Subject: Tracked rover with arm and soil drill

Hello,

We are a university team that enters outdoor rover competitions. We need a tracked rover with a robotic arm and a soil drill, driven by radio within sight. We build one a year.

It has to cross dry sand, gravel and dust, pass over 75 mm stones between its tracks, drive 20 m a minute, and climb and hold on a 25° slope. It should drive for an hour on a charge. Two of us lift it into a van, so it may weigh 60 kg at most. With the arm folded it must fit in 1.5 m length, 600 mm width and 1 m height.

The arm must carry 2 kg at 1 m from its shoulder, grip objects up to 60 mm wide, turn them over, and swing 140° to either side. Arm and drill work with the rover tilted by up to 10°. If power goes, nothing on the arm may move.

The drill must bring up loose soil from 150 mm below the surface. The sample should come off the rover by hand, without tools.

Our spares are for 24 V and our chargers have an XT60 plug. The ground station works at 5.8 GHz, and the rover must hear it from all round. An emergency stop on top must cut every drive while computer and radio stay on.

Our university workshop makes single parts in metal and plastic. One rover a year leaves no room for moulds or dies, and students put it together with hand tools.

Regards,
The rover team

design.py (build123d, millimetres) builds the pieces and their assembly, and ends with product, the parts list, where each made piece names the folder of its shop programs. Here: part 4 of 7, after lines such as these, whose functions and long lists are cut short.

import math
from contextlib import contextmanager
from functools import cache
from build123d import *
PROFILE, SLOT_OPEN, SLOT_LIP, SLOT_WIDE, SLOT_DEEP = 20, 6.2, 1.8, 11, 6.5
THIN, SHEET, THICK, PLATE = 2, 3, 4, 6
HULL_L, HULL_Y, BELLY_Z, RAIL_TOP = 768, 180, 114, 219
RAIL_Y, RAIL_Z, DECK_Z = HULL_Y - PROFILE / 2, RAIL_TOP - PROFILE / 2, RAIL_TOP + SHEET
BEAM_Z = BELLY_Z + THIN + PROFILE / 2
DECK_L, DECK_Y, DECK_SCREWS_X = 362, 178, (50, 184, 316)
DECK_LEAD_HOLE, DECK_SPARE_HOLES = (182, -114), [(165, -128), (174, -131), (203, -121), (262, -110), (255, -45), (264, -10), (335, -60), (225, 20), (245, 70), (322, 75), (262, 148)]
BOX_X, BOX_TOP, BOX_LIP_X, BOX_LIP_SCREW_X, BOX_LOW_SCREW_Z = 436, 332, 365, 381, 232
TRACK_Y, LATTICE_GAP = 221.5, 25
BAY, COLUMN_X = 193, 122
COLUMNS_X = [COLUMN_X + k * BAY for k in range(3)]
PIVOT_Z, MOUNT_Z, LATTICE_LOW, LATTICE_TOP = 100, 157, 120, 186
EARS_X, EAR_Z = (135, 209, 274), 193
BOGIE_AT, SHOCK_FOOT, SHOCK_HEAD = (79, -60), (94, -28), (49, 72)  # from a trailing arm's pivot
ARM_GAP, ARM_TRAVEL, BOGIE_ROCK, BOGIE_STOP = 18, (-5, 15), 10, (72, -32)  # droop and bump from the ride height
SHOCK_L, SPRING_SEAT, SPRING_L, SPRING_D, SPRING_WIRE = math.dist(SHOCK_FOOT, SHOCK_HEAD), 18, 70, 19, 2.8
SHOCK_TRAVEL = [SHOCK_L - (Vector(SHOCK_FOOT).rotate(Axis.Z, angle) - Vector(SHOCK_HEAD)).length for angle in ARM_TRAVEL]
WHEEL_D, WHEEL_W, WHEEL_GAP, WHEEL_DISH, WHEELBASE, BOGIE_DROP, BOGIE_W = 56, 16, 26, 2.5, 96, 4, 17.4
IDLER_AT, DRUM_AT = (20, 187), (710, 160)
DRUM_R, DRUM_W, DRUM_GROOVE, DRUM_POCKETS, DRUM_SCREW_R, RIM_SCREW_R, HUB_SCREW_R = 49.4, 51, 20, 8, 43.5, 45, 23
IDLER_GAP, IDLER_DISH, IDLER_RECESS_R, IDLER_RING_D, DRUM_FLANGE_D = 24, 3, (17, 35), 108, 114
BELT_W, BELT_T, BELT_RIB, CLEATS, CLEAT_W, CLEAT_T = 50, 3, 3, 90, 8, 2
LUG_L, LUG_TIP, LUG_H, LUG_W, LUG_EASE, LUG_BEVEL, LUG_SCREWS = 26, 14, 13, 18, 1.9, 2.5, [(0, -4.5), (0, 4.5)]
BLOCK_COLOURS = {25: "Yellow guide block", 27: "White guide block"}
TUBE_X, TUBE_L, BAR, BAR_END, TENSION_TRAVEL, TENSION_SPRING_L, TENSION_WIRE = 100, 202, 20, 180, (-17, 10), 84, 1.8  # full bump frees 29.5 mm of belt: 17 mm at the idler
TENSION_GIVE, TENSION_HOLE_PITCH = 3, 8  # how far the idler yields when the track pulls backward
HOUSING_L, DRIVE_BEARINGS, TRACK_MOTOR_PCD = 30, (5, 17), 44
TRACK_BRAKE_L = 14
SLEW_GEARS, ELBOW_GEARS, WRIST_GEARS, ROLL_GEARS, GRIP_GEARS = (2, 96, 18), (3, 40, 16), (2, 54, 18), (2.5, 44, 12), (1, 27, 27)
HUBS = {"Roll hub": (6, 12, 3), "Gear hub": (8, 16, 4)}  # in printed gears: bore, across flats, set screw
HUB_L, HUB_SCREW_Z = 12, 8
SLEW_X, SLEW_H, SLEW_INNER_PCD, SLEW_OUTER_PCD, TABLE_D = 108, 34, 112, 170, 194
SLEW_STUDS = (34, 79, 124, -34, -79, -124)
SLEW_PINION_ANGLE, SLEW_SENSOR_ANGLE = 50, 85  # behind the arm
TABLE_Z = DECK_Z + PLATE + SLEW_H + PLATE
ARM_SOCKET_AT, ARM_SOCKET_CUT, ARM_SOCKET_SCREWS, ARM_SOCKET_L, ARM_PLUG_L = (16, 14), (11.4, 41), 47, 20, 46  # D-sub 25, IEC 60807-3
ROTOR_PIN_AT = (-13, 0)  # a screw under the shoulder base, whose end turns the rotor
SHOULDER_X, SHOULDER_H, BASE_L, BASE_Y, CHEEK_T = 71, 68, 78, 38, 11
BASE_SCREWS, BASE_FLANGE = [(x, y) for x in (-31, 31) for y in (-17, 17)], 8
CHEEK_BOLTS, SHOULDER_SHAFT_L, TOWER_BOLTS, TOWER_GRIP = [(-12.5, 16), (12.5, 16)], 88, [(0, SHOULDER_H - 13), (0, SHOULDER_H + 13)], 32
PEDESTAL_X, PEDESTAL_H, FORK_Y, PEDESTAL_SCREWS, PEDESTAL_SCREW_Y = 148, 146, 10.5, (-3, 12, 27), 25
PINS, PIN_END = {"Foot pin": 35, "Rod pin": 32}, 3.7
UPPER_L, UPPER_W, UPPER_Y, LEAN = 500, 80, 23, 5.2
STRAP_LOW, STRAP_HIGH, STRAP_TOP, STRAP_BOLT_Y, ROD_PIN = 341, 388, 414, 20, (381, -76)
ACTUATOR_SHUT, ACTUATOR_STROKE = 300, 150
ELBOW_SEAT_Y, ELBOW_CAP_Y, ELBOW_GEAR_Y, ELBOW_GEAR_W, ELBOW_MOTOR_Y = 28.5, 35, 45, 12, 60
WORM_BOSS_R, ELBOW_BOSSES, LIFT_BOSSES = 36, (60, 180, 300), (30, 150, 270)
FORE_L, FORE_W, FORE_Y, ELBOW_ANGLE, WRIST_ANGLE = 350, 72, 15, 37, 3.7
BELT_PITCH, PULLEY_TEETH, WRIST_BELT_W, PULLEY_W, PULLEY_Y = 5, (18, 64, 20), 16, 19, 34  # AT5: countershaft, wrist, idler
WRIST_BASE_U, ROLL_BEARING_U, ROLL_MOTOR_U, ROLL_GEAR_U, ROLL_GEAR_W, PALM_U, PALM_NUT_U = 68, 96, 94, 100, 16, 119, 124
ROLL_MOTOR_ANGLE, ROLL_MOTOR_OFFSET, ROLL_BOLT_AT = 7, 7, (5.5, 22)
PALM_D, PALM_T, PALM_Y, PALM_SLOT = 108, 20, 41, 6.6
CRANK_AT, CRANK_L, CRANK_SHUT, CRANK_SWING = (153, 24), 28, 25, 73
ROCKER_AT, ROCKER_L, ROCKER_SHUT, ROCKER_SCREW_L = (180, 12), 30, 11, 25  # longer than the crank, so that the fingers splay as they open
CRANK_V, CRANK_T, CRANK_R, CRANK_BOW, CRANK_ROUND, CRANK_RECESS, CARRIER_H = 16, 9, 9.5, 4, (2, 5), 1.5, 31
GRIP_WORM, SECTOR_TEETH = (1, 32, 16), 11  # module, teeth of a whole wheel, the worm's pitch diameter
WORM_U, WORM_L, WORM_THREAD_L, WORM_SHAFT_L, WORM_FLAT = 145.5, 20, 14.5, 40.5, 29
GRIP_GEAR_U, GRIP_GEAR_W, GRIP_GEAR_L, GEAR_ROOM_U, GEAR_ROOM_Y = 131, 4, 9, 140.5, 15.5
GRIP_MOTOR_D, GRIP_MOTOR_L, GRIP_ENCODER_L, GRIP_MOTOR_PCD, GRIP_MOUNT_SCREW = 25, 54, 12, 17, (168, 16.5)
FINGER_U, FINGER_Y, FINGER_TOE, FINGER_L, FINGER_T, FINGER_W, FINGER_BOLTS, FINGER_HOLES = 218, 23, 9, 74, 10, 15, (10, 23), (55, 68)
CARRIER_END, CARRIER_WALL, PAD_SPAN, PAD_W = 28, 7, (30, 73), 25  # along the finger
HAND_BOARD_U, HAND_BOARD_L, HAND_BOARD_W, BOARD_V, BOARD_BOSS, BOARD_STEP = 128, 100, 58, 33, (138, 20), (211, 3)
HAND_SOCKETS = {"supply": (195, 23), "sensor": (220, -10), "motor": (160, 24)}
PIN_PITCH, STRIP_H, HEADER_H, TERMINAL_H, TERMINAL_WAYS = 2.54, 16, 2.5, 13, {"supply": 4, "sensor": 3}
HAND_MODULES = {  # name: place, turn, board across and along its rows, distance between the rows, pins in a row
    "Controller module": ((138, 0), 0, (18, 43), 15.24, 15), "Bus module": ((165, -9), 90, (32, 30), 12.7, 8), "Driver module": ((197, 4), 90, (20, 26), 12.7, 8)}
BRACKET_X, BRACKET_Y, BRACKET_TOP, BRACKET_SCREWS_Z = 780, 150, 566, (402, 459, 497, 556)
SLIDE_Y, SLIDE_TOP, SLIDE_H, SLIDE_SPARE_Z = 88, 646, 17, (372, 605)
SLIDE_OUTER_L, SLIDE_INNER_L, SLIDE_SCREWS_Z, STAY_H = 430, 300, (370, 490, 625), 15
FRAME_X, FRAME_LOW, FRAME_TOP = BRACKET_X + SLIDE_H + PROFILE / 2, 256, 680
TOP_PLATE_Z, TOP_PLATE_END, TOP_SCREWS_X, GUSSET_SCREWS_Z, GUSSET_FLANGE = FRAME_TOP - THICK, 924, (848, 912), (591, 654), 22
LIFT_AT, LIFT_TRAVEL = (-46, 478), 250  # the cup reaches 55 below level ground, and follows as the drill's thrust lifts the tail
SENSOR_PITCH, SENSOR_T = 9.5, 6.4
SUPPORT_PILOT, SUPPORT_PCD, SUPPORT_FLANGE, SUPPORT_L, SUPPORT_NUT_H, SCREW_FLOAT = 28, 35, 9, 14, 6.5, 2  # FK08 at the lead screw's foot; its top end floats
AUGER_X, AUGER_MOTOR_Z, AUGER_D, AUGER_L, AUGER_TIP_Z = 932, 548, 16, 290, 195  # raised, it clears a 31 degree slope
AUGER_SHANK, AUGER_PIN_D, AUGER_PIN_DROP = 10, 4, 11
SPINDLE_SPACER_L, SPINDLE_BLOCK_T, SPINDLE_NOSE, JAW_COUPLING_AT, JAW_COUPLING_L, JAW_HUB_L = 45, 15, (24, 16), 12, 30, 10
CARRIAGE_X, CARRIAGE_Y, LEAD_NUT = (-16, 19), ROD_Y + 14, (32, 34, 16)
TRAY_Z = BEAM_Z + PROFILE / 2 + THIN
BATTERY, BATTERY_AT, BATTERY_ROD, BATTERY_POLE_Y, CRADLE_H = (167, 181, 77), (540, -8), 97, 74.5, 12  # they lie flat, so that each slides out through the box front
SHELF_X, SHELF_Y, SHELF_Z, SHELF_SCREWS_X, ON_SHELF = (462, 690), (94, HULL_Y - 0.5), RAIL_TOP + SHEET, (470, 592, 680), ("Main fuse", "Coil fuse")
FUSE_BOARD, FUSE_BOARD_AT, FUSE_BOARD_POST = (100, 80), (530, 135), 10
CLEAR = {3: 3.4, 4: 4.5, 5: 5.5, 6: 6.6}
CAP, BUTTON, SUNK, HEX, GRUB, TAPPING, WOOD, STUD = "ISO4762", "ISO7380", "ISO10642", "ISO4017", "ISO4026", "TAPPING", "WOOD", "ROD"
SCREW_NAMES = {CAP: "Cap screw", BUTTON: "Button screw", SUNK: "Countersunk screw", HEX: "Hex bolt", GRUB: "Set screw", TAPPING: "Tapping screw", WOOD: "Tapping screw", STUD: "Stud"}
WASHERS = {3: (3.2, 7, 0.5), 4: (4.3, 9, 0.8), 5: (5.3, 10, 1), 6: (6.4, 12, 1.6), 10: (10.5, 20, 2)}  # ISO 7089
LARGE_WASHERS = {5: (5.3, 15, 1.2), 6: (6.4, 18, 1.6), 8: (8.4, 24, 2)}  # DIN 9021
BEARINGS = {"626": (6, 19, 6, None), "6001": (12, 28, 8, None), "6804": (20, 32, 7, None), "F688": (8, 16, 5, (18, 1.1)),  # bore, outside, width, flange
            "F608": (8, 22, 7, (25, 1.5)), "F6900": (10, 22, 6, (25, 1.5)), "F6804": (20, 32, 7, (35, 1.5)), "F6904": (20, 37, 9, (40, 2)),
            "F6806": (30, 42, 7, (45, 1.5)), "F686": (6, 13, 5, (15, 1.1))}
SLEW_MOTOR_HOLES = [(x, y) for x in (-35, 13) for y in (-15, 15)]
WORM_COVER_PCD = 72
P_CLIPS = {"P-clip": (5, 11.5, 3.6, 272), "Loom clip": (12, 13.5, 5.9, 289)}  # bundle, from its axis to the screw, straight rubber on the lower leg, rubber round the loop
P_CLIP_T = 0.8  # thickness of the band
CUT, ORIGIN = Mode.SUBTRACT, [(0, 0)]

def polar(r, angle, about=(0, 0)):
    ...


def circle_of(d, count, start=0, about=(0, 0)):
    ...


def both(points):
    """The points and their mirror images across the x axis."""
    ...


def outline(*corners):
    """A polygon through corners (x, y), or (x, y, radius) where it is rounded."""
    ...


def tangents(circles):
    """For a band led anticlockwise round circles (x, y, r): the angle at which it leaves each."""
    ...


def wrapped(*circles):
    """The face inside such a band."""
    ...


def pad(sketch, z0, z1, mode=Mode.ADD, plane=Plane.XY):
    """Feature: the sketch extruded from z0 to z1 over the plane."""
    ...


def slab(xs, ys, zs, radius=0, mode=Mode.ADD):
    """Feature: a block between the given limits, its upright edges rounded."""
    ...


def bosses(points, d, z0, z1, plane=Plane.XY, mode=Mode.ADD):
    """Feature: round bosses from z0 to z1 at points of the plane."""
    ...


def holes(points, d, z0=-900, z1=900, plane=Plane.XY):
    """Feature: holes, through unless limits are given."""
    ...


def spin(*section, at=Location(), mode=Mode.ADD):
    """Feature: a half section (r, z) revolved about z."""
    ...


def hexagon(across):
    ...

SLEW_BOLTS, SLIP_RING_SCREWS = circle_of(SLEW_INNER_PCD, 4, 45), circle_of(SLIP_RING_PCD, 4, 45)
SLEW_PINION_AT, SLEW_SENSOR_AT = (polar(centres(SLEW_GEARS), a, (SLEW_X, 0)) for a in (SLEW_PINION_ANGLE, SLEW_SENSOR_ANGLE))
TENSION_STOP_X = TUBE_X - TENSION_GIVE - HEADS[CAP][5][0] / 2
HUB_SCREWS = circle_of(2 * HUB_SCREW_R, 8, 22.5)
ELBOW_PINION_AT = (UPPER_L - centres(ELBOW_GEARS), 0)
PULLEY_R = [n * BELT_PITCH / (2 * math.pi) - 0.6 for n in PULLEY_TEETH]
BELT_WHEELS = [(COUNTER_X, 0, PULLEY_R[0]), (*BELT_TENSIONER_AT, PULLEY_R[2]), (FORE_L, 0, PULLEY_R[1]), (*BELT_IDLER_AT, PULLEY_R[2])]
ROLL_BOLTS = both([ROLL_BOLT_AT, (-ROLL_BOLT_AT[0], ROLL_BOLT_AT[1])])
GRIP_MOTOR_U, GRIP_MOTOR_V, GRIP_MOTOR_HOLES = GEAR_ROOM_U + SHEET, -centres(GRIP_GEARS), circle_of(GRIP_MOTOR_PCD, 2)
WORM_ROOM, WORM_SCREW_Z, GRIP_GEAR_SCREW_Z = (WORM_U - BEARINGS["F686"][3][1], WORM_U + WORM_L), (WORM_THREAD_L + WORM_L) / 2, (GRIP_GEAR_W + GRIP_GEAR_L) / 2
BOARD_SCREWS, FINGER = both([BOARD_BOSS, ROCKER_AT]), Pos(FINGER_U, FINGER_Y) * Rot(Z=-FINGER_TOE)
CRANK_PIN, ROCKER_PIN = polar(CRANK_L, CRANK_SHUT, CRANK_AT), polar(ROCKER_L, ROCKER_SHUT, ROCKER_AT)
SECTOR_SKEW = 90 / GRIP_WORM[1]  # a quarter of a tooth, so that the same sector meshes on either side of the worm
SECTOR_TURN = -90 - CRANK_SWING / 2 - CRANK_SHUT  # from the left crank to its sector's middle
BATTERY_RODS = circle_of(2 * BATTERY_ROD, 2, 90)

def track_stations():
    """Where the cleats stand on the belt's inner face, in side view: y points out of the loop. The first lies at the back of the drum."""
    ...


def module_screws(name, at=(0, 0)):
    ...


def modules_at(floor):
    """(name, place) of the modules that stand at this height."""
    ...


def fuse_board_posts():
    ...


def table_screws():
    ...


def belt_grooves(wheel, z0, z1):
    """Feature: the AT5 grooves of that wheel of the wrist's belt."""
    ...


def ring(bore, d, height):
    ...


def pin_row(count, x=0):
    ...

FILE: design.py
def make_hand_module(name):
    """A small board on two rows of pins, with its chip; z = 0 lies on the sockets."""
    _, _, (width, length), rows, count = HAND_MODULES[name]
    top, half = HEADER_H + 1.6, count * PIN_PITCH / 2
    with BuildPart() as module:
        slab((-width / 2, width / 2), (-length / 2, length / 2), (HEADER_H, top), 1)
        for x in (-rows / 2, rows / 2):
            slab((x - PIN_PITCH / 2, x + PIN_PITCH / 2), (-half, half), (0, HEADER_H))
            bosses(pin_row(count, x), 0.8, -6, top + 2)
        slab((-3.5, 3.5), (-6, 1), (top, top + 1.5))
        if name == "Controller module":
            slab((-3.8, 3.8), (length / 2 - 8, length / 2 + 1), (top, top + 4))  # USB Mini-B socket
            slab((-3.4, 3.4), (length / 2 - 5, length / 2 + 1), (top + 0.5, top + 3.5), mode=CUT)
    return module.part


def terminal_ways(name):
    return [((k - (TERMINAL_WAYS[name] - 1) / 2) * 2 * PIN_PITCH, 0) for k in range(TERMINAL_WAYS[name])]


def make_terminal(name):  # header and plug are drawn as one
    half = (TERMINAL_WAYS[name] + 1.5) * PIN_PITCH
    with BuildPart() as block:
        slab((-half, half), (-5, 5), (0, TERMINAL_H), 1)
        holes(terminal_ways(name), 3, TERMINAL_H - 6, TERMINAL_H)
    return block.part


def make_worm_gearbox(angles, shaft):
    """Wiper-type worm gearbox on three feet; the worm runs along x."""
    feet = [polar(WORM_BOSS_R, a) for a in angles]
    with BuildPart() as box:
        spin((0, -44), (35, -44), (35, -22), (14, -14), (13, 0), (0, 0))
        bosses(feet, 13, -30, 0)
        bosses([(-38, -33)], 24, -38, 22, Plane.YZ)
        bosses([(-38, -33)], 58, -42, -36, Plane.YZ)
        bosses(circle_of(WORM_COVER_PCD, 4, 45), 10, -45, -36)
        bosses(circle_of(WORM_COVER_PCD, 4, 45), 5.5, -52, -45)  # the cover's screws
        holes(circle_of(WORM_COVER_PCD, 4, 45), 2.5, -52, -50.5)
        holes(feet, 6, -12, 0)
        holes(ORIGIN, shaft + 0.06, -10, 0)
    return box.part


def make_worm_cover():
    with BuildPart() as cover:
        spin((0, -51), (35, -51, 3), (35, -45), (24, -45), (24, -44), (0, -44))
        bosses(circle_of(WORM_COVER_PCD, 4, 45), 10, -50, -45)
        slab((-14, 24), (-48, -20), (-55, -45.5), 3)
        bosses(ORIGIN, 16, -55, -50)
        with BuildSketch(Plane.XY.offset(-53)), PolarLocations(18, 8):
            Rectangle(24, 2)
        extrude(amount=3)
        holes(circle_of(WORM_COVER_PCD, 4, 45), 5.6)
    return cover.part


def make_worm_can():
    with BuildPart() as can:
        spin((0, -134), (9, -134, 3), (11, -124), (29, -122, 6), (29, -42), (0, -42), at=Pos(0, -38, -33) * Rot(Y=90))
    return can.part


def make_roll_gearbox():
    middle = (-ROLL_MOTOR_OFFSET, 0)
    with BuildPart() as box:
        bosses([middle], 37, -22, 0)
        bosses(ORIGIN, 12, 0, 6)
        holes(ORIGIN, 6.06, -10, 6)
        holes(circle_of(31, 3, 60, middle), 3, -4, 0)
    return box.part


def make_roll_motor():
    with BuildPart() as can:
        bosses([(-ROLL_MOTOR_OFFSET, 0)], 34, -42, -22)
    return can.part

def make_roll_motor_cap():
    with BuildPart() as cap:
        spin((0, -48), (5, -48), (5, -45), (17, -45, 1.5), (17, -42), (0, -42), at=Pos(-ROLL_MOTOR_OFFSET, 0))
        for y in (-13, 13):
            slab((-ROLL_MOTOR_OFFSET - 2, -ROLL_MOTOR_OFFSET + 2), (y - 0.5, y + 0.5), (-49, -45))  # terminals
    return cap.part


def make_potentiometer():
    with BuildPart() as pot:
        spin((0, -19), (11, -19), (11, 0), (5, 0), (5, 8), (3.03, 8), (3.03, -10), (0, -10))
    return pot.part


def make_panel_nut():
    with BuildPart() as nut:
        pad(hexagon(13), 0, 2)
        holes(ORIGIN, 10)
    return nut.part


def make_actuator_housing():
    """The foot pin lies along y at the origin and the rod points to +z."""
    with BuildPart() as housing:
        pad(outline((-9, -9, 8), (9, -9, 8), (9, 13), (-9, 13)), -10, 10, plane=Plane.XZ)
        for z0, z1, inset in ((12, 26, 0), (26, 27, 0.6), (27, 62, 0), (62, 63, 0.6), (63, 70, 0)):
            slab((inset - 19, 61 - inset), (inset - 20, 20 - inset), (z0, z1), 15)
        slab((-18, 19), (-18, 18), (70, 82), 11)
        slab((-16, 17), (-15.5, 15.5), (82, 272), 9)
        holes(ORIGIN, 20.1, 75, 272)
        holes(ORIGIN, 6.2, plane=Plane.XZ)
    return housing.part


def make_actuator_cap():
    with BuildPart() as cap:
        slab((-16, 17), (-15.5, 15.5), (272, 284), 9)
        holes(ORIGIN, 20.1)
    return cap.part


def make_actuator_motor():
    with BuildPart() as can:
        spin((0, 70), (18.5, 70), (18.5, 140), (17.9, 140), (17.9, 141), (18.5, 141), (18.5, 148, 2), (6, 148), (6, 151), (0, 151), at=Pos(40, 0))
        bosses(circle_of(28, 2, 0, (40, 0)), 5.5, 148, 150)  # the end cap's screws
        holes(circle_of(28, 2, 0, (40, 0)), 2.5, 149, 150)
    return can.part


def make_actuator_rod():
    with BuildPart() as rod:
        bosses(ORIGIN, 20, 75 - ACTUATOR_SHUT, 9)
        holes(ORIGIN, 6.2, plane=Plane.XZ)
    return rod.part


def make_clevis_pin(length):  # ISO 2341 B 6
    with BuildPart() as pin:
        spin((0, -length), (2.4, -length), (3, 1 - length), (3, 0), (5, 0), (5, 2), (0, 2))
        holes([(0, PIN_END - length)], 1.7, plane=Plane.YZ)
    return pin.part


def make_r_clip():
    with BuildPart() as clip:
        with BuildLine() as wire:
            bend = Line((12, 0), (-10, 0))
            for radius, angle in ((3, -250), (2.85, 112), (3.85, -84), (2.85, 90)):
                bend = JernArc(bend @ 1, bend % 1, radius, angle)
        with BuildSketch(Plane((12, 0, 0), z_dir=(-1, 0, 0))):
            Circle(0.8)
        sweep(path=wire.line)
    return clip.part


def make_small_pulley():
    r = PULLEY_R[0]
    with BuildPart() as pulley:
        spin((4, -7), (9, -7), (9, 0), (r + 2.5, 0), (r + 2.5, 1), (r, 1), (r, PULLEY_W - 1), (r + 2.5, PULLEY_W - 1), (r + 2.5, PULLEY_W), (4, PULLEY_W))
        belt_grooves(0, 1, PULLEY_W - 1)
        holes([(0, -3.5)], 4, 0, 10, Plane.YZ)
    return pulley.part


def make_wrist_belt():  # 393 N at the wrist's peak, on 7 teeth of the small pulley; teeth are drawn on the straight runs only
    loop = lambda t: wrapped(*[(x, y, r + t) for x, y, r in BELT_WHEELS])
    with BuildPart() as belt:
        with BuildSketch():
            add(loop(1.5))
            add(loop(0), mode=CUT)
            for here, there, leave in zip(BELT_WHEELS, BELT_WHEELS[1:] + BELT_WHEELS[:1], tangents(BELT_WHEELS)):
                start, end = (polar(wheel[2], leave, wheel) for wheel in (here, there))
                with Locations(*[Pos(*start) * Rot(Z=leave + 90) * Pos(x, 0) for x in range(13, int(math.dist(start, end)) - 12, BELT_PITCH)]):
                    add(outline((-1.9, -0.3), (-1.25, 1.2), (1.25, 1.2), (1.9, -0.3)))
        extrude(amount=WRIST_BELT_W)
    return belt.part


def make_shoulder_screw():  # 5 x 25, M4
    top = ROCKER_SCREW_L
    with BuildPart() as screw:
        spin((0, -6), (2, -6), (2, 0), (2.48, 0), (2.48, top), (4.5, top), (4.5, top + 4), (0, top + 4))
        pad(hexagon(2.5), top + 2, top + 4, CUT)
    return screw.part


def plain_round(d, length):
    with BuildPart() as part:
        bosses(ORIGIN, d, 0, length)
    return part.part


def make_slide_outer():
    """x points away from the bracket and z is the height."""
    with BuildPart() as rail:
        slab((0, 10), (-14, 14), (SLIDE_TOP - SLIDE_OUTER_L, SLIDE_TOP), 1)
        pad(outline((4.5, -11.1), (10, -8.1), (10, 8.1), (4.5, 11.1)), 0, SLIDE_TOP, CUT)
        holes([(0, z) for z in (BOX_LOW_SCREW_Z, *BRACKET_SCREWS_Z, *SLIDE_SPARE_Z)], 4, 0, 5, Plane.YZ)
        holes([(0, z) for z in SLIDE_SPARE_Z], 8, 0, 1, Plane.YZ)
    return rail.part


def make_slide_inner():
    with BuildPart() as rail:
        pad(outline((4.6, -10.95), (10, -8), (SLIDE_H, -8), (SLIDE_H, 8), (10, 8), (4.6, 10.95)), SLIDE_TOP - SLIDE_INNER_L, SLIDE_TOP)
        holes([(0, z) for z in SLIDE_SCREWS_Z], 5, plane=Plane.YZ)
    return rail.part


def make_lead_screw():  # Tr10 x 2 with 8 mm journals, and M8 x 1 at its foot
    end, low, high = FRAME_LOW - SUPPORT_L - SUPPORT_NUT_H - 2, FRAME_LOW + SUPPORT_FLANGE, TOP_PLATE_Z - BEARINGS["F688"][3][1] - SCREW_FLOAT
    with BuildPart() as screw:
        spin((0, end), (4, end), (4, low), (5, low), (5, high), (4, high), (4, FRAME_TOP + 22), (0, FRAME_TOP + 22))
    return screw.part


def make_screw_support():
    with BuildPart() as housing:
        slab((-17.5, 17.5), (-17.5, 17.5), (0, SUPPORT_FLANGE), 6)
        bosses(ORIGIN, SUPPORT_PILOT, 0.5 - SUPPORT_L, 0)
        holes(ORIGIN, 12.1)
        holes(circle_of(SUPPORT_PCD, 4, 45), CLEAR[3])
    return housing.part


def make_screw_support_nut():
    with BuildPart() as nut:
        slab((-7, 7), (-7, 7), (0, SUPPORT_NUT_H), 2)
        holes(ORIGIN, 8)
    return nut.part


def make_stop_collar():
    with BuildPart() as collar:
        add(ring(10, 20, 8))
        holes([(0, 4)], 3, 0, 12, Plane.YZ)
    return collar.part


def make_lead_nut():
    length, width, height = LEAD_NUT
    with BuildPart() as nut:
        slab((-length / 2, length / 2), (-width / 2, width / 2), (-height, 0), 1)
        bosses(ORIGIN, 14, -2 * height, -height)
        holes(ORIGIN, 10.06)
        holes(circle_of(22, 4, 45), 3.2)
    return nut.part


def make_coupling():
    with BuildPart() as coupling:
        add(ring(8, 20, 26))
        for z in (9, 12.5, 16):
            spin((7, z), (10, z), (10, z + 1), (7, z + 1), mode=CUT)
        holes([(0, 4.5), (0, 21.5)], 3, 0, 12, Plane.YZ)
    return coupling.part


def make_auger_coupling():  # its spider passes torque, but no thrust
    with BuildPart() as coupling:
        add(ring(8, 25, JAW_COUPLING_L))
        for z in (JAW_HUB_L, JAW_COUPLING_L - JAW_HUB_L - 1):
            spin((9, z), (13, z), (13, z + 1), (9, z + 1), mode=CUT)
        holes([(8, z) for z in (JAW_HUB_L / 2, JAW_COUPLING_L - JAW_HUB_L / 2)], 5.5, 4, 13, Plane.YZ)
    return coupling.part


def make_auger():  # the tip stands on z = 0
    lead, turns, point, shank = 32, 8, 8, AUGER_SHANK / 2
    with BuildPart() as auger:
        blade = outline(*[polar(AUGER_D / 2, a) for a in (-10, 10)], (0, 4), *[polar(AUGER_D / 2, a) for a in (170, 190)], (0, -4))
        twist = Solid.extrude_linear_with_rotation(blade, (0, 0, 0), (0, 0, lead / 2), 180)
        add([Pos(0, 0, point + k * lead / 2) * twist for k in range(2 * turns)], clean=False)
        pad(outline((0, 0), (AUGER_D / 2 - 0.5, point - 3), (AUGER_D / 2 - 0.5, point), (0.5 - AUGER_D / 2, point), (0.5 - AUGER_D / 2, point - 3)), -1, 1, plane=Plane.XZ)
        spin((0, point + lead * turns), (8.2, point + lead * turns), (shank, point + lead * turns + 5), (shank, AUGER_L - 0.5), (shank - 0.5, AUGER_L), (0, AUGER_L))
        holes([(0, AUGER_L - AUGER_PIN_DROP)], AUGER_PIN_D, plane=Plane.YZ)
    return auger.part


def make_limit_sensor():
    with BuildPart() as switch:
        slab((-10, 10), (-7, 3), (0, SENSOR_T))
        holes(circle_of(SENSOR_PITCH, 2), 2.3)
    return switch.part


def make_insert(d, length):
    with BuildPart() as insert:
        spin((d / 2, -length), (d / 2 + 0.5, -length), (d / 2 + 0.5, 0), (d / 2, 0))
    return insert.part


# ================================================================ Where each copy goes, in the order of assembly
UP, DOWN, X_PLUS, X_MINUS, Y_PLUS, Y_MINUS = (0, 0, 1), (0, 0, -1), (1, 0, 0), (-1, 0, 0), (0, 1, 0), (0, -1, 0)
AIM = {UP: Rot(), DOWN: Rot(X=180), X_PLUS: Rot(Y=90), X_MINUS: Rot(Y=-90), Y_PLUS: Rot(X=-90), Y_MINUS: Rot(X=90)}
HULL, WORLD, SIDE, SIDES = "hull", Location(), Location(Plane.XZ), {1: "left", -1: "right"}
TABLE, SLIP_RING = Pos(SLEW_X, 0, TABLE_Z), Pos(SLEW_X, 0, RAIL_TOP)
ARM_SOCKET = TABLE * Pos(*ARM_SOCKET_AT)
UPPER = SIDE * Pos(SHOULDER_X, TABLE_Z + SHOULDER_H) * Rot(Z=90 + LEAN)
FORE = UPPER * Pos(UPPER_L, 0) * Rot(Z=180 - ELBOW_ANGLE) * Rot(X=180)
WRIST = FORE * Pos(FORE_L, 0) * Rot(Z=-WRIST_ANGLE)
ROLL, HAND = WRIST * Location(Plane((0, 0, 0), DOWN, X_PLUS)), WRIST * Rot(X=-90)
FOOT_PIN, HEAD_PIN = Vector(PEDESTAL_X, 0, TABLE_Z + PEDESTAL_H), (UPPER * Pos(*ROD_PIN)).position
ACTUATOR = Pos(FOOT_PIN) * Rot(Y=math.degrees(math.atan2(HEAD_PIN.X - FOOT_PIN.X, HEAD_PIN.Z - FOOT_PIN.Z)))
ELBOW_MOTOR = UPPER * Pos(*ELBOW_PINION_AT, -ELBOW_MOTOR_Y)
LIFT_MOTOR = Location(Plane((BRACKET_X - THICK, *LIFT_AT), UP, X_PLUS))
places, bodies, standard, steps = {}, {HULL: []}, {}, [[]]
joins, joints, couples, loops, stops, springs, drives = [], [], [], [], [], [], []


def at(frame, x, y, z, axis=UP, turn=0):
    """A place in the frame whose z points along axis, turned about the frame's axis of that name."""
    return frame * Pos(x, y, z) * AIM[axis] * Rot(Z=turn * sum(axis))


def out(frame, side, x, y, z, turn=0):
    """A place at z on that side of the frame's middle plane, facing away from it."""
    return at(frame, x, y, side * z, (0, 0, side), turn)


def back(place, depth=0):
    """The place at depth behind this one, facing the other way."""
    return at(place, 0, 0, -depth, DOWN)


def lying(origin, z, x):
    return Location(Plane(origin, x, z))


def point(frame, x=0, y=0, z=0):
    return [round(v, 4) for v in (frame * Pos(x, y, z)).position]


def direction(frame, way=UP):
    return [round(v, 7) for v in (frame * Pos(*way)).position - frame.position]


def put(name, body, *spots, way=UP, travel=60, too=False, **how):
    """One step of assembly, or with too a part of the last. way: the side it comes from, in its own coordinates."""
    known = places.setdefault(name, [])
    names = [f"{name}-{len(known) + k + 1}" for k in range(len(spots))]
    known += spots
    bodies.setdefault(body, []).extend(names)
    if too:
        steps[-1][-1]["put"] += names
    else:
        steps[-1].append({"put": list(names), **(how or {"from": direction(spots[0], way), "travel": travel})})
    return names if len(names) > 1 else names[0]


@contextmanager
def group(name, way=None, travel=120, **how):
    """What is put inside is built aside first, and then brought in from that way."""
    steps.append([])
    yield
    inner = steps.pop()
    steps[-1] += [{"group": name, "steps": inner}, {"put": ["@" + name], **(how or {"from": list(way), "travel": travel})}]


def washers(d, body, spots):
    standard[f"Washer M{d}"] = {"bought": f"ISO7089 M{d}", "finish": "zinc steel"}
    put(f"Washer M{d}", body, *spots, travel=3 * d)
    return [spot * Pos(0, 0, WASHERS[d][2]) for spot in spots]


def large_washers(d, body, spots):
    put(f"Large washer M{d}", body, *spots, travel=3 * d)
    return over(spots, LARGE_WASHERS[d][2])


def nuts(d, body, spots, washer=False, travel=None):
    standard[f"Lock nut M{d}"] = {"bought": f"ISO10511 M{d}", "finish": "zinc steel"}
    put(f"Lock nut M{d}", body, *(washers(d, body, spots) if washer else spots), travel=travel or 3 * d)


def screws(kind, d, length, body, spots, grip=None, washer=False, travel=None):
    """Screws whose heads bear at the spots; with grip, a lock nut stands that far behind each. In a metal thread they get threadlocker."""
    size = f"{'M' * (kind not in (TAPPING, WOOD))}{d}x{length}"
    standard[f"{SCREW_NAMES[kind]} {size}"] = {"bought": f"{kind} {size}", "finish": "zinc steel"}
    names = put(f"{SCREW_NAMES[kind]} {size}", body, *(washers(d, body, spots) if washer else spots), travel=travel or length + 2)
    if grip:
        nuts(d, body, [back(spot, grip) for spot in spots])
    return names


def rivet_nuts(tube, spots):
    names = put("Rivet nut", "lift", *spots, travel=20)
    joins.extend([nut, tube, "crimp"] for nut in (names if len(spots) > 1 else [names]))
    return spots


def fit_clip(name, body, seat, turn=0):
    """A P-clip with its hole on the seat and its loop toward -x. Gives the place for its screw."""
    for part in ("band", "liner"):
        put(f"{name} {part}", body, seat * Rot(Z=turn) * Pos(-P_CLIPS[name][1], 0), travel=20, too=part == "liner")
    return seat * Pos(0, 0, 2 * P_CLIP_T + 0.2)


def set_screw(body, wheel, z, flat, length=5, d=3):
    screws(GRUB, d, length, body, [at(wheel, flat + length, 0, z, X_PLUS)], travel=25)


def fit_pinion(name, body, spot, screw_z, flat, hub=None, way=DOWN):
    """A gear goes on with its set screw started; in a steel hub that screw also pins the gear to the hub."""
    with group(f"{body} gear", direction(spot, way), 40):
        wheel = put(name, body, spot)
        if hub:
            d = HUBS[hub][2]
            joins.append([put(hub, body, at(spot, 0, 0, screw_z - HUB_SCREW_Z, turn=-90)), wheel, "press"])
            set_screw(body, spot, screw_z, flat, 10 if d == 4 else 6, d)
        else:
            joins.append([put("Insert M3", body, at(spot, flat + 4.7, 0, screw_z, X_PLUS)), wheel, "press"])  # knurled and melted in
            set_screw(body, spot, screw_z, flat)
    return wheel


def bearing(size, spot, housing, outer_body, inner_body, way=UP, **how):
    joins.append([put(f"Bearing {size} outer", outer_body, spot, way=way, **how), housing, "press"])
    return put(f"Bearing {size} inner", inner_body, spot, too=True)


def joint(name, on, frame, limits=None, kind="hinge", **more):
    """The body of the same name moves about or along the frame's z."""
    joints.append({"name": name, "type": kind, "on": on, "moves": name, "at": point(frame), "axis": direction(frame), **({"range": list(limits)} if limits else {}), **more})


def geared(name, on, frame, drive, gears, follower, driver):
    joint(name, on, frame)
    couples.append({"follows": name, "drive": drive, "ratio": -gears[1] / gears[2], "between": [follower, driver]})


def meshing(turn, toward, gears):
    """The angle of a pinion's tooth, where the wheel has one at turn and the pinion stands in the direction toward."""
    return toward + 180 + (180 + (toward - turn) * gears[1]) / gears[2]


def drive(name, by, rated, peak, speed, brake=True):
    # Only the wrist's and the tracks' motors have a brake; elsewhere the word stands for a self-locking worm or screw
    drives.append({"joint": name, "by": list(by), "rated": rated, "peak": peak, "speed": speed, "brake": brake})


def with_nuts(name, body, spot, seats, way, clip=None):
    """A profile, with a slot nut slid in from its end for each seat (point on a face, the face's normal); a clip is screwed to the first."""
    spots = [lying(p, normal, direction(spot)) for p, normal in seats]
    with group(f"{name.lower()} {len(places.get(name, [])) + 1}", way):
        put(name, body, spot)
        put("Slot nut", body, *spots, way=X_PLUS, travel=HULL_L)
        if clip:
            screws(BUTTON, 5, 8, body, [fit_clip(clip, body, spots[0])], washer=True)
    return spots


def over(seats, thickness):
    return [seat * Pos(0, 0, thickness) for seat in seats]


def planetary(name, body, spot, rotor, turn=0):
    gearbox = put(f"{name} gearbox", body, spot, way=DOWN)
    put(f"{name} motor", body, spot, too=True)
    if name == "Track":
        put("Track brake", body, spot, too=True)
    put(f"{name} encoder", body, spot * Pos(0, 0, -TRACK_BRAKE_L * (name == "Track")), too=True)
    return gearbox, put(f"{name} motor shaft", rotor, spot * Rot(Z=turn), too=True)


def potentiometer(body, spot, rotor, panel):
    put("Potentiometer", body, spot, way=DOWN)
    put("Potentiometer shaft", rotor, spot, too=True)
    put("Panel nut", body, spot * Pos(0, 0, panel))


def fit_side(side):
    track, wall = f"{SIDES[side]} track", out(SIDE, side, *DRUM_AT, HULL_Y + SHEET)
    with group(f"{SIDES[side]} side", direction(wall)):
        put("Side panel", HULL, SIDE * Pos(0, 0, side * (HULL_Y + SHEET / 2) - SHEET / 2))
        motor = planetary("Track", HULL, wall * Pos(0, 0, -SHEET), track)
        with group(f"{SIDES[side]} drive hub", direction(wall)):
            housing = put("Drive housing", HULL, wall)
            first = bearing("6804", wall * Pos(0, 0, DRIVE_BEARINGS[1]), housing, HULL, track, DOWN)
            joins.append([put("Shaft seal", HULL, wall * Pos(0, 0, HOUSING_L - 4)), housing, "press"])
            shaft = put("Drive shaft", track, wall)  # the anvil stands in the open housing, under the inner ring
            put("Drive spacer", HULL, wall * Pos(0, 0, DRIVE_BEARINGS[0] + 7), way=DOWN)
            second = bearing("6804", wall * Pos(0, 0, DRIVE_BEARINGS[0]), housing, HULL, track, DOWN)  # pushed home by both its rings
            joins.extend([inner, shaft, "press"] for inner in (first, second))
            put("Circlip", track, wall * Pos(0, 0, DRIVE_BEARINGS[0] - 1.25), way=DOWN)
        screws(CAP, 5, 40, HULL, [wall * Pos(x, y, HOUSING_L) for x, y in circle_of(TRACK_MOTOR_PCD, 4, 45)], travel=60)
        set_screw(track, wall, HOUSING_L + 3, 7.5, 4)
    joint(track, HULL, SIDE * Pos(*DRUM_AT, side * TRACK_Y))
    drive(track, motor, 15, 30, 480)
    return out(SIDE, side, *DRUM_AT, TRACK_Y)


def fit_rail(side, inside):
    """Gives the seats for the deck, the one for the box's lip, and those inside the hull."""
    y, xs = -side * RAIL_Y, (*DECK_SCREWS_X, BOX_LIP_SCREW_X)
    seats = with_nuts("Top rail", HULL, lying((THIN, y, RAIL_Z), X_PLUS, UP), [((x, y, RAIL_TOP), UP) for x in xs] + inside, UP)
    return seats[:len(xs) - 1], seats[len(xs) - 1], seats[len(xs):]


def fit_modules(floor, thickness, screw):
    for name, spot in modules_at(floor):
        put(name, HULL, Pos(*spot, floor))
    screws(BUTTON, 3, screw, HULL, [at(WORLD, *p, floor - thickness, DOWN) for module in modules_at(floor) for p in module_screws(*module)])


def fit_fuse_shelf(seats):
    floor, posts = Pos(0, 0, SHELF_Z), fuse_board_posts()
    with group("fuse shelf", UP):
        put("Fuse shelf", HULL, floor * Pos(0, 0, -SHEET))
        fit_modules(SHELF_Z, SHEET, 8)
        put("Standoff", HULL, *[floor * Pos(*p) for p in posts])
        screws(BUTTON, 3, 8, HULL, [at(floor, *p, -SHEET, DOWN) for p in posts])
        put("Fuse board", HULL, floor * Pos(*FUSE_BOARD_AT, FUSE_BOARD_POST))
        screws(BUTTON, 3, 6, HULL, [floor * Pos(*p, FUSE_BOARD_POST + 1.6) for p in posts])
    screws(CAP, 5, 8, HULL, over(seats, SHEET))


def fit_tray():
    cradle = Pos(*BATTERY_AT, TRAY_Z)
    with group("tray", UP):
        put("Tray", HULL, Pos(0, 0, TRAY_Z - THIN))
        fit_modules(TRAY_Z, THIN, 6)
        put("Battery cradle", HULL, cradle)
        screws(STUD, 5, 180, HULL, [cradle * Pos(*p, 2 * BATTERY[2] + SHEET + THICK + 10) for p in BATTERY_RODS])
        nuts(5, HULL, [at(cradle, *p, -THIN, DOWN) for p in BATTERY_RODS])
        nuts(5, HULL, [cradle * Pos(*p, CRADLE_H) for p in BATTERY_RODS], travel=180)


def fit_batteries():
    """They go in through the open box front, under the cover and the drill."""
    level = lambda z: Pos(*BATTERY_AT, TRAY_Z + z)
    way_out = lambda rise: [[0, 0, rise], [-200, 0, 0], [0, 0, 200]]
    height, top = BATTERY[2], 2 * BATTERY[2] + SHEET
    put("Battery", HULL, level(0), path=way_out(88))
    put("Battery spacer", HULL, level(height), path=way_out(18))
    put("Battery", HULL, level(top) * Rot(X=180), path=way_out(10))
    put("Battery clamp", HULL, level(top), path=way_out(16))
    put("Battery nut", HULL, *[level(top + THICK) * Pos(*p) for p in BATTERY_RODS], path=way_out(12))


def fit_bogie(unit, side, number, x):
    tag, pivot, outward = f"{SIDES[side]} {number}", unit * Pos(x, PIVOT_Z), direction(unit, (0, 0, side))
    arm, bogie, shock, rod = (f"{name} {tag}" for name in ("trailing arm", "bogie", "shock", "shock rod"))
    middle, half, gap = pivot * Pos(*BOGIE_AT), ARM_GAP / 2, LATTICE_GAP / 2
    strut = pivot * Pos(*SHOCK_FOOT) * Rot(Z=math.degrees(math.atan2(SHOCK_FOOT[0] - SHOCK_HEAD[0], SHOCK_HEAD[1] - SHOCK_FOOT[1]))) * Rot(X=-90)
    axles = {f"{end} wheels {tag}": middle * Pos(way * WHEELBASE / 2, -BOGIE_DROP) for end, way in (("front", -1), ("rear", 1))}
    joint(arm, HULL, pivot, ARM_TRAVEL)  # it droops where the ground falls away
    joint(bogie, arm, middle, (-BOGIE_ROCK, BOGIE_ROCK), after={arm: 0.6 * ARM_TRAVEL[1]}, holds_by="load")
    joint(shock, HULL, pivot * Pos(*SHOCK_HEAD))
    joint(rod, shock, strut, SHOCK_TRAVEL, "slide")
    loops.append({"between": [rod, arm], "at": point(strut), "axis": direction(unit)})
    with group(f"bogie {tag}", outward):
        plate = lambda way: put("Trailing arm", arm, pivot * Pos(0, 0, way * (half + SHEET / 2) - SHEET / 2), way=(0, 0, way))
        plates = [plate(-side)]
        bush = put("Arm bush", arm, out(pivot, side, 0, 0, 0))
        put("Pivot sleeve", HULL, out(pivot, side, 0, 0, -gap))
        with group(f"beam {tag}", outward):
            beam = put("Bogie beam", bogie, middle * Pos(0, 0, -BOGIE_W / 2))
            for wheels, axle in axles.items():
                bearing("626", out(axle, -1, 0, 0, BOGIE_W / 2 - 6), beam, bogie, wheels)
                put("Wheel spacer", wheels, axle * Pos(0, 0, 6 - BOGIE_W / 2))
                bearing("626", out(axle, 1, 0, 0, BOGIE_W / 2 - 6), beam, bogie, wheels)
        put("Bogie sleeve", arm, out(middle, side, 0, 0, -half))
        with group(f"shock {tag}", outward):
            damper = [put("Shock body", shock, strut), put("Shock rod", rod, strut, too=True)]
            spring = put("Shock spring", shock, strut * Pos(0, 0, SPRING_SEAT), way=DOWN)
            put("Shock eye", rod, strut, way=DOWN)
        put("Shock foot sleeve", arm, out(pivot, side, *SHOCK_FOOT, -half))
        put("Shock head sleeve", HULL, out(pivot, side, *SHOCK_HEAD, -gap))
        joins.extend([bush, p, "press"] for p in plates + [plate(side)])
        screws(CAP, 5, 35, arm, [out(middle, side, 0, 0, half + SHEET)], ARM_GAP + 2 * SHEET)
        bolts = screws(CAP, 4, 30, arm, [out(pivot, side, *p, half + SHEET) for p in (SHOCK_FOOT, BOGIE_STOP)], ARM_GAP + 2 * SHEET)
    stops.extend({"joint": bogie, "at": end, "between": [beam, bolts[1]]} for end in (-BOGIE_ROCK, BOGIE_ROCK))
    for wheels, axle in axles.items():
        joint(wheels, bogie, axle)
    springs.append({"copy": spring, "from": [rod, point(strut, z=SPRING_SEAT)], "to": [shock, point(strut, z=SPRING_SEAT + SPRING_L)]})
    stops.extend({"joint": arm, "at": end, "between": damper} for end in ARM_TRAVEL)
    return axles


def fit_idler_half(idler, disc):
    with group(f"idler half {len(places.get('Idler disc', [])) + 1}", direction(disc)):
        wheel = put("Idler disc", idler, disc)
        put("Idler ring", idler, disc * Pos(0, 0, DRUM_W / 2))
        screws(TAPPING, 2.9, 9.5, idler, [disc * Pos(*p, DRUM_W / 2 + THIN) for p in circle_of(2 * RIM_SCREW_R, 6)])
    return wheel


def fit_belt(unit, track, drum_spot):
    """The belt is made up round the drum, with four of its blocks in the pockets, and both go on together."""
    stations, top = [unit * station * Rot(X=-90) for station in track_stations()], BELT_T + BELT_RIB
    drum, blocks = put("Drive drum", track, drum_spot), dict(enumerate(map(back, stations[::2])))
    for k in [k for k, spot in blocks.items() if (spot.position - drum_spot.position).length < DRUM_R + 1]:
        put("Guide block", HULL, blocks.pop(k), way=DOWN)
    belt = put("Track belt", HULL, unit)
    for k, station in enumerate(stations):
        joins.append([put("Cleat" if k % 2 else "Screwed cleat", HULL, back(station, -top - CLEAT_T), way=Y_MINUS, too=k > 0), belt, "glue"])  # cold-vulcanised, rubber on rubber, as on conveyor belts
    for k, spot in blocks.items():
        put(BLOCK_COLOURS.get(k, "Guide block"), HULL, spot, way=Y_PLUS, too=k > min(blocks))
    for station in stations[::2]:
        screws(WOOD, 3, 16, HULL, [station * Pos(*p, top + CLEAT_T) for p in LUG_SCREWS])
    for way in (-1, 1):
        put("Drum flange", track, out(drum_spot, way, 0, 0, DRUM_W / 2))
        screws(TAPPING, 2.9, 13, track, [out(drum_spot, way, *p, DRUM_W / 2 + THICK) for p in circle_of(2 * DRUM_SCREW_R, 6)])
    return drum, belt

def fit_track(side, drum_spot):
    unit, name, gap = SIDE * Pos(0, 0, side * TRACK_Y), SIDES[side], LATTICE_GAP / 2
    track, idler, slider, outward = f"{name} track", f"{name} idler", f"{name} tensioner", direction(drum_spot)
    face, block = gap + PLATE, TRACK_Y - gap - PLATE - HULL_Y - SHEET
    flat = lambda z, t: unit * Pos(0, 0, side * (z + t / 2) - t / 2)
    put("Track mount", HULL, *[flat(-face - block, block) * Pos(x, 0) for x in COLUMNS_X], way=(0, 0, side))
    with group(f"{name} track unit", outward):
        put("Inner lattice", HULL, flat(-face, PLATE))
        axles = {wheels: axle for number, x in enumerate(COLUMNS_X, 1) for wheels, axle in fit_bogie(unit, side, number, x).items()}
        put("Pivot sleeve", HULL, out(unit, side, COLUMN_X, MOUNT_Z, -gap))
        with group(f"{name} tensioner", outward):
            tube = put("Tension tube", HULL, unit * Pos(TUBE_X, EAR_Z))
            put("Tension plug", HULL, unit * Pos(EARS_X[2], EAR_Z), way=X_PLUS)
            spring = put("Tension spring", HULL, at(unit, BAR_END, EAR_Z, 0, X_PLUS), way=DOWN)
            bar = put("Tension bar", slider, unit * Pos(0, 0, -BAR / 2), way=X_MINUS)
            inner = IDLER_GAP / 2 - 0.5 - BEARINGS["F6900"][2]
            bearing("F6900", out(unit, -1, *IDLER_AT, inner), bar, slider, idler)
            put("Idler spacer", idler, unit * Pos(*IDLER_AT, -inner))
            bearing("F6900", out(unit, 1, *IDLER_AT, inner), bar, slider, idler)
        put("Outer lattice", HULL, flat(gap, PLATE), way=(0, 0, side))
        put("Track skid", HULL, *[unit * Pos(x, 0) for x in COLUMNS_X[1:]], way=Y_PLUS)
        screws(CAP, 5, 45, HULL, [out(unit, side, *p, face) for p in [(x, EAR_Z) for x in EARS_X[::2]] + [(x, PIVOT_Z) for x in COLUMNS_X]], 2 * face)
        screws(CAP, 4, 45, HULL, [out(unit, side, x + SHOCK_HEAD[0], PIVOT_Z + SHOCK_HEAD[1], face) for x in COLUMNS_X], 2 * face)
        fit_idler_half(idler, out(unit, -side, *IDLER_AT, 0, 20))
        screws(HEX, 10, 65, idler, [out(unit, -side, *IDLER_AT, DRUM_W / 2 - IDLER_DISH)])
    screws(CAP, 5, 40, HULL, [out(unit, side, x, BEAM_Z, -gap) for x in COLUMNS_X], travel=80)
    screws(CAP, 5, 70, HULL, [out(unit, side, x, MOUNT_Z, face) for x in COLUMNS_X], TRACK_Y + face - HULL_Y)
    with group(f"{name} belt", outward):
        drum, belt = fit_belt(unit, track, drum_spot)
    screws(CAP, 4, 14, track, [drum_spot * Pos(*p, 12.5) for p in HUB_SCREWS])
    wheel = fit_idler_half(idler, out(unit, side, *IDLER_AT, 0, 20))
    nuts(10, idler, [out(unit, side, *IDLER_AT, DRUM_W / 2 - IDLER_DISH)], washer=True)
    stop = screws(CAP, 5, 30, slider, [out(unit, side, TENSION_STOP_X, EAR_Z, BAR / 2, 30)], BAR)
    dish = WHEEL_GAP / 2 + WHEEL_W - WHEEL_DISH
    for wheels, axle in axles.items():
        for way in (-side, side):
            roller = put("Road wheel", wheels, out(axle, way, 0, 0, 0))
        screws(HEX, 6, 65, wheels, [out(axle, side, 0, 0, dish)], 2 * dish, washer=True)
        couples.append({"follows": wheels, "drive": track, "between": [roller, drum], "belt": belt})
    # The taut belt stops the idler at 0; the forward part of its slot is used as the bogies rise and the belt slackens
    joint(slider, HULL, at(unit, *IDLER_AT, 0, X_PLUS), (0, TENSION_GIVE), "slide")
    joint(idler, slider, unit * Pos(*IDLER_AT))
    stops.extend([{"joint": slider, "at": 0, "between": [wheel, belt]}, {"joint": slider, "at": TENSION_GIVE, "between": [stop, tube]}])
    springs.append({"copy": spring, "from": [slider, point(unit, BAR_END, EAR_Z)], "to": [HULL, point(unit, BAR_END + TENSION_SPRING_L, EAR_Z)]})
    couples.append({"follows": idler, "drive": track, "between": [wheel, drum], "belt": belt})


def fit_deck(seats):
    pinion_spot, sensor = (at(WORLD, *p, RAIL_TOP, turn=meshing(0, a, SLEW_GEARS)) for p, a in ((SLEW_PINION_AT, SLEW_PINION_ANGLE), (SLEW_SENSOR_AT, SLEW_SENSOR_ANGLE)))
    motor, ring_spot = at(WORLD, *SLEW_PINION_AT, RAIL_TOP, turn=90), Pos(SLEW_X, 0, DECK_Z + PLATE)
    with group("deck", UP):
        deck = put("Deck", HULL, Pos(0, 0, RAIL_TOP))
        joins.append([put("Lead bush", HULL, Pos(*DECK_LEAD_HOLE, DECK_Z)), deck, "snap"])
        put("Slip ring", HULL, SLIP_RING, way=DOWN)
        put("Slip ring rotor", "turntable", SLIP_RING, too=True)
        screws(BUTTON, 3, 12, HULL, [SLIP_RING * Pos(*p, SHEET) for p in SLIP_RING_SCREWS], 2 * SHEET)
        by = put("Slew motor", HULL, motor, way=DOWN), put("Slew motor shaft", "slew pinion", pinion_spot, too=True)
        screws(BUTTON, 4, 8, HULL, [motor * Pos(*p, SHEET) for p in SLEW_MOTOR_HOLES])
        potentiometer(HULL, sensor, "slew sensor", SHEET)
    screws(CAP, 5, 8, HULL, over(seats, SHEET))
    put("Doubler", HULL, Pos(SLEW_X, 0, DECK_Z))
    put("Slewing inner", HULL, ring_spot)
    toothed = put("Slewing outer", "turntable", ring_spot, too=True)
    screws(CAP, 5, 65, HULL, [ring_spot * Pos(*p, 25) for p in SLEW_BOLTS])
    nuts(5, HULL, [at(WORLD, SLEW_X + x, y, RAIL_TOP - PROFILE, DOWN) for x, y in SLEW_BOLTS], washer=True)
    joint("turntable", HULL, TABLE, (-160, 160))  # past -140 the hand must be raised over the beacon
    for body, name, spot, top, *fixing in (("slew pinion", "Slew pinion", pinion_spot, 40, 28, 3, "Gear hub"), ("slew sensor", "Sensor gear", sensor, 27, 12, 2.5)):
        wheel = at(spot, 0, 0, top, DOWN)
        geared(body, HULL, spot, "turntable", SLEW_GEARS, fit_pinion(name, body, wheel, *fixing), toothed)
    screws(STUD, 5, 30, "turntable", [TABLE * Pos(*polar(SLEW_OUTER_PCD / 2, a), 10.5) for a in SLEW_STUDS])
    drive("turntable", by, 20, 35, 20)


def fit_turret():
    base = Pos(SHOULDER_X, 0, TABLE_Z)
    with group("turret", UP):
        put("Turntable plate", "turntable", TABLE * Pos(0, 0, -PLATE))
        screws(SUNK, 5, 45, "turntable", [TABLE * Pos(*ROTOR_PIN_AT)], PLATE)
        block = put("Shoulder base", "turntable", base)
        joins.extend([tube, block, "press"] for tube in put("Base sleeve", "turntable", *[at(base, *p, BASE_FLANGE, DOWN) for p in BASE_SCREWS], way=DOWN))
        screws(CAP, 4, 40, "turntable", [at(base, -TOWER_GRIP / 2, *p, X_MINUS) for p in TOWER_BOLTS], TOWER_GRIP)
        for side, name in SIDES.items():
            put(f"Pedestal {name}", "turntable", SIDE * Pos(PEDESTAL_X, TABLE_Z, side * (FORK_Y + THICK / 2) - THICK / 2), way=Y_PLUS)
        under_base, under_pedestal = ([at(TABLE, *p, -PLATE, DOWN) for p in points] for points in table_screws())
        screws(SUNK, 5, 25, "turntable", under_base)
        nuts(5, "turntable", large_washers(5, "turntable", [base * Pos(*p, BASE_FLANGE) for p in BASE_SCREWS]))
        screws(SUNK, 5, 20, "turntable", under_pedestal, PLATE + THICK)
    nuts(5, "turntable", [TABLE * Pos(*polar(SLEW_OUTER_PCD / 2, a)) for a in SLEW_STUDS], washer=True)
    put("Arm socket", "turntable", ARM_SOCKET)  # the slip ring's leads are first drawn up through the plate and wired to it
    screws(BUTTON, 3, 6, "turntable", [ARM_SOCKET * Pos(*p, 1) for p in circle_of(ARM_SOCKET_SCREWS, 2, 90)])


def crank_frame(side):
    """Along that side's crank from its pivot, with y outward."""
    return HAND * Rot(X=90 - 90 * side) * Pos(*CRANK_AT) * Rot(Z=CRANK_SHUT)


def fit_sector(side, worm):
    cranks, hub = f"{SIDES[side]} crank", HAND * Pos(CRANK_AT[0], side * CRANK_AT[1]) * Rot(Z=side * (CRANK_SHUT + SECTOR_TURN))
    sector = put("Grip sector", cranks, hub * Pos(0, 0, -PLATE / 2), path=[direction(HAND, (3, 6.3 * side, 0)), direction(HAND, (70, 0, 0))])
    for way in (1, -1):
        put("Crank bush", cranks, out(hub, way, 0, 0, 0))
    put("Crank shaft", cranks, hub)
    joint(cranks, "hand", hub)
    couples.append({"follows": cranks, "drive": "grip", "ratio": side / GRIP_WORM[1], "between": [sector, worm]})


def fit_finger(side, palm):
    cranks, carrier, rocker = f"{SIDES[side]} crank", f"{SIDES[side]} finger", f"{SIDES[side]} rocker"
    spot = lambda p, v, axis=UP: at(HAND, p[0], side * p[1], v, axis, side * ROCKER_SHUT)
    own, top = HAND * Rot(X=90 - 90 * side) * FINGER, CRANK_V + CRANK_T
    crank = lambda way: put("Crank", cranks, crank_frame(side) * Pos(0, 0, way * side * (CRANK_V + CRANK_T / 2) - CRANK_T / 2), way=(0, 0, way * side))
    crank(-1)
    screws(BUTTON, 4, 10, cranks, [spot(CRANK_AT, -top, DOWN)], washer=True)
    with group(carrier, direction(HAND, X_PLUS)):
        block = put("Finger carrier", carrier, own)
        joins.append([put("Insert M4", carrier, spot(ROCKER_PIN, -CARRIER_H / 2, DOWN)), block, "press"])  # knurled and melted in
        finger = put("Finger", carrier, at(own, 0, 0, 0, Y_PLUS))
        screws(BUTTON, 4, 25, carrier, [at(own, u, -CARRIER_WALL, 0, Y_MINUS) for u in FINGER_BOLTS])
        nuts(4, carrier, [at(own, u, FINGER_T, 0, Y_PLUS) for u in FINGER_BOLTS], washer=True)
        joins.append([put("Finger pad", carrier, own * Pos(0, 0, -PAD_W / 2), way=Y_MINUS), finger, "glue"])
        put("Rocker", rocker, spot(ROCKER_AT, -PLATE / 2), way=X_MINUS)
        put("Shoulder screw", carrier, spot(ROCKER_PIN, CARRIER_H / 2 - ROCKER_SCREW_L))
    joins.append([put("Rocker post", "hand", spot(ROCKER_AT, 0)), palm, "press"])
    put("Crank sleeve", cranks, spot(CRANK_PIN, -CRANK_V))
    crank(1)
    screws(CAP, 4, 10, cranks, [spot(CRANK_AT, top)], washer=True)
    screws(CAP, 4, 55, cranks, [spot(CRANK_PIN, CRANK_RECESS - top, DOWN)], 2 * (top - CRANK_RECESS))
    joint(carrier, cranks, spot(CRANK_PIN, 0))
    joint(rocker, "hand", spot(ROCKER_AT, 0))
    loops.append({"between": [rocker, carrier], "at": point(spot(ROCKER_PIN, 0)), "axis": direction(HAND)})


def along_hand(u, v=0, turn=0):
    """A place whose z points along the hand, and whose x points across it before the turn."""
    return HAND * Pos(u, 0, v) * Location(Plane.YZ) * Rot(Z=turn)


def fit_grip_drive(palm):
    """0.33 N m at the motor, 1 : 1 to the worm at 95% and 32 : 1 to the sectors at 38%, give 3.8 N m on the two cranks together."""
    teeth = GRIP_WORM[1]
    turn = 90 + teeth * (CRANK_SWING / 2 - SECTOR_SKEW)
    shaft, motor = along_hand(GRIP_GEAR_U, 0, turn), back(along_hand(GRIP_MOTOR_U, GRIP_MOTOR_V))
    pinion_spot = along_hand(GRIP_GEAR_U, GRIP_MOTOR_V, meshing(turn, -90, GRIP_GEARS))
    bearing("F686", along_hand(GEAR_ROOM_U), palm, "hand", "grip", path=[direction(HAND, (8, 0, 0)), direction(HAND, (0, 0, 60))])
    bearing("626", along_hand(WORM_ROOM[1]), palm, "hand", "grip", path=[direction(HAND, (-9, 0, 0)), direction(HAND, (0, 0, 60))])  # it takes the thrust of gripping
    worm = put("Grip worm", "grip", along_hand(WORM_U, 0, turn), path=[direction(HAND, (0, 0, 60))])
    wheel = put("Grip pinion", "grip", shaft, path=[direction(HAND, (0, 0, 60))])
    with group("worm shaft", direction(shaft)):
        put("Worm shaft", "grip", shaft)
        screws(BUTTON, 3, 6, "grip", [shaft * Pos(0, 0, WORM_SHAFT_L)], washer=True)
    set_screw("grip", along_hand(WORM_U, 0, turn), WORM_SCREW_Z, 2.5, 4)
    set_screw("grip", shaft, GRIP_GEAR_SCREW_Z, 1.5, 3)
    joint("grip", "hand", back(along_hand(CRANK_AT[0])), (0, teeth * CRANK_SWING))
    for side in SIDES:
        fit_sector(side, worm)
    with group("grip drive", direction(HAND, DOWN)):
        put("Grip motor mount", "hand", HAND)
        by = put("Grip motor", "hand", motor, way=DOWN), put("Grip motor shaft", "grip pinion", back(pinion_spot, GRIP_GEAR_U - GRIP_MOTOR_U), too=True)
        put("Grip encoder", "hand", back(motor, GRIP_MOTOR_L), too=True)
        screws(BUTTON, 3, 8, "hand", [motor * Pos(*p, SHEET) for p in GRIP_MOTOR_HOLES])
        geared("grip pinion", "hand", back(pinion_spot), "grip", GRIP_GEARS, put("Grip pinion", "grip pinion", pinion_spot, way=DOWN), wheel)
        set_screw("grip pinion", pinion_spot, GRIP_GEAR_SCREW_Z, 1.5, 3)
    screws(TAPPING, 2.9, 9.5, "hand", [at(HAND, *p, -PALM_T / 2 - SHEET, DOWN) for p in both([GRIP_MOUNT_SCREW])])
    drive("grip", by, 0.31, 0.49, 420)  # at the worm: 3.8 and 6 N m and 13 degrees a second at the cranks; the hand board limits the motor to 0.37 A, which is this peak


def fit_hand_board(palm):
    deck = HAND * Pos(0, 0, BOARD_V + 1.6)
    joins.extend([insert, palm, "press"] for insert in put("Insert M3", "hand", *[HAND * Pos(*p, BOARD_V) for p in both([BOARD_BOSS])]))  # knurled and melted in
    strips = {}
    with group("hand board", direction(HAND)):
        board = put("Hand board", "hand", HAND * Pos(0, 0, BOARD_V))
        for name, (where, turn, _, rows, count) in HAND_MODULES.items():
            strips[name] = put(f"Socket strip {count}", "hand", *[at(deck, *where, 0, turn=turn) * Pos(*p) for p in circle_of(rows, 2)])
            joins.extend([strip, board, "solder"] for strip in strips[name])
        for name, turn in (("supply", 0), ("sensor", 90)):
            joins.append([put(f"{name.title()} terminal", "hand", at(deck, *HAND_SOCKETS[name], 0, turn=turn)), board, "solder"])
    screws(BUTTON, 3, 6, "hand", [deck * Pos(*p) for p in BOARD_SCREWS])
    for name, (where, turn, *_) in HAND_MODULES.items():
        module = put(name, "hand", at(deck, *where, STRIP_H, turn=turn))
        joins.extend([module, strip, "press"] for strip in strips[name])


def fit_hand():
    shaft = put("Roll shaft", "hand", ROLL)
    joins.append([put("Cable liner", "hand", ROLL * Pos(0, 0, PALM_U - 56), way=DOWN), shaft, "glue"])
    wheel = put("Roll gear", "hand", ROLL * Pos(0, 0, ROLL_GEAR_U), way=DOWN)
    palm = put("Palm", "hand", HAND, way=X_PLUS)
    screws(BUTTON, 4, 30, "hand", [at(ROLL, *p, ROLL_GEAR_U, DOWN) for p in ROLL_BOLTS], PALM_NUT_U - ROLL_GEAR_U)
    fit_grip_drive(palm)
    for side in (-1, 1):
        fit_finger(side, palm)
    fit_hand_board(palm)
    return shaft, wheel
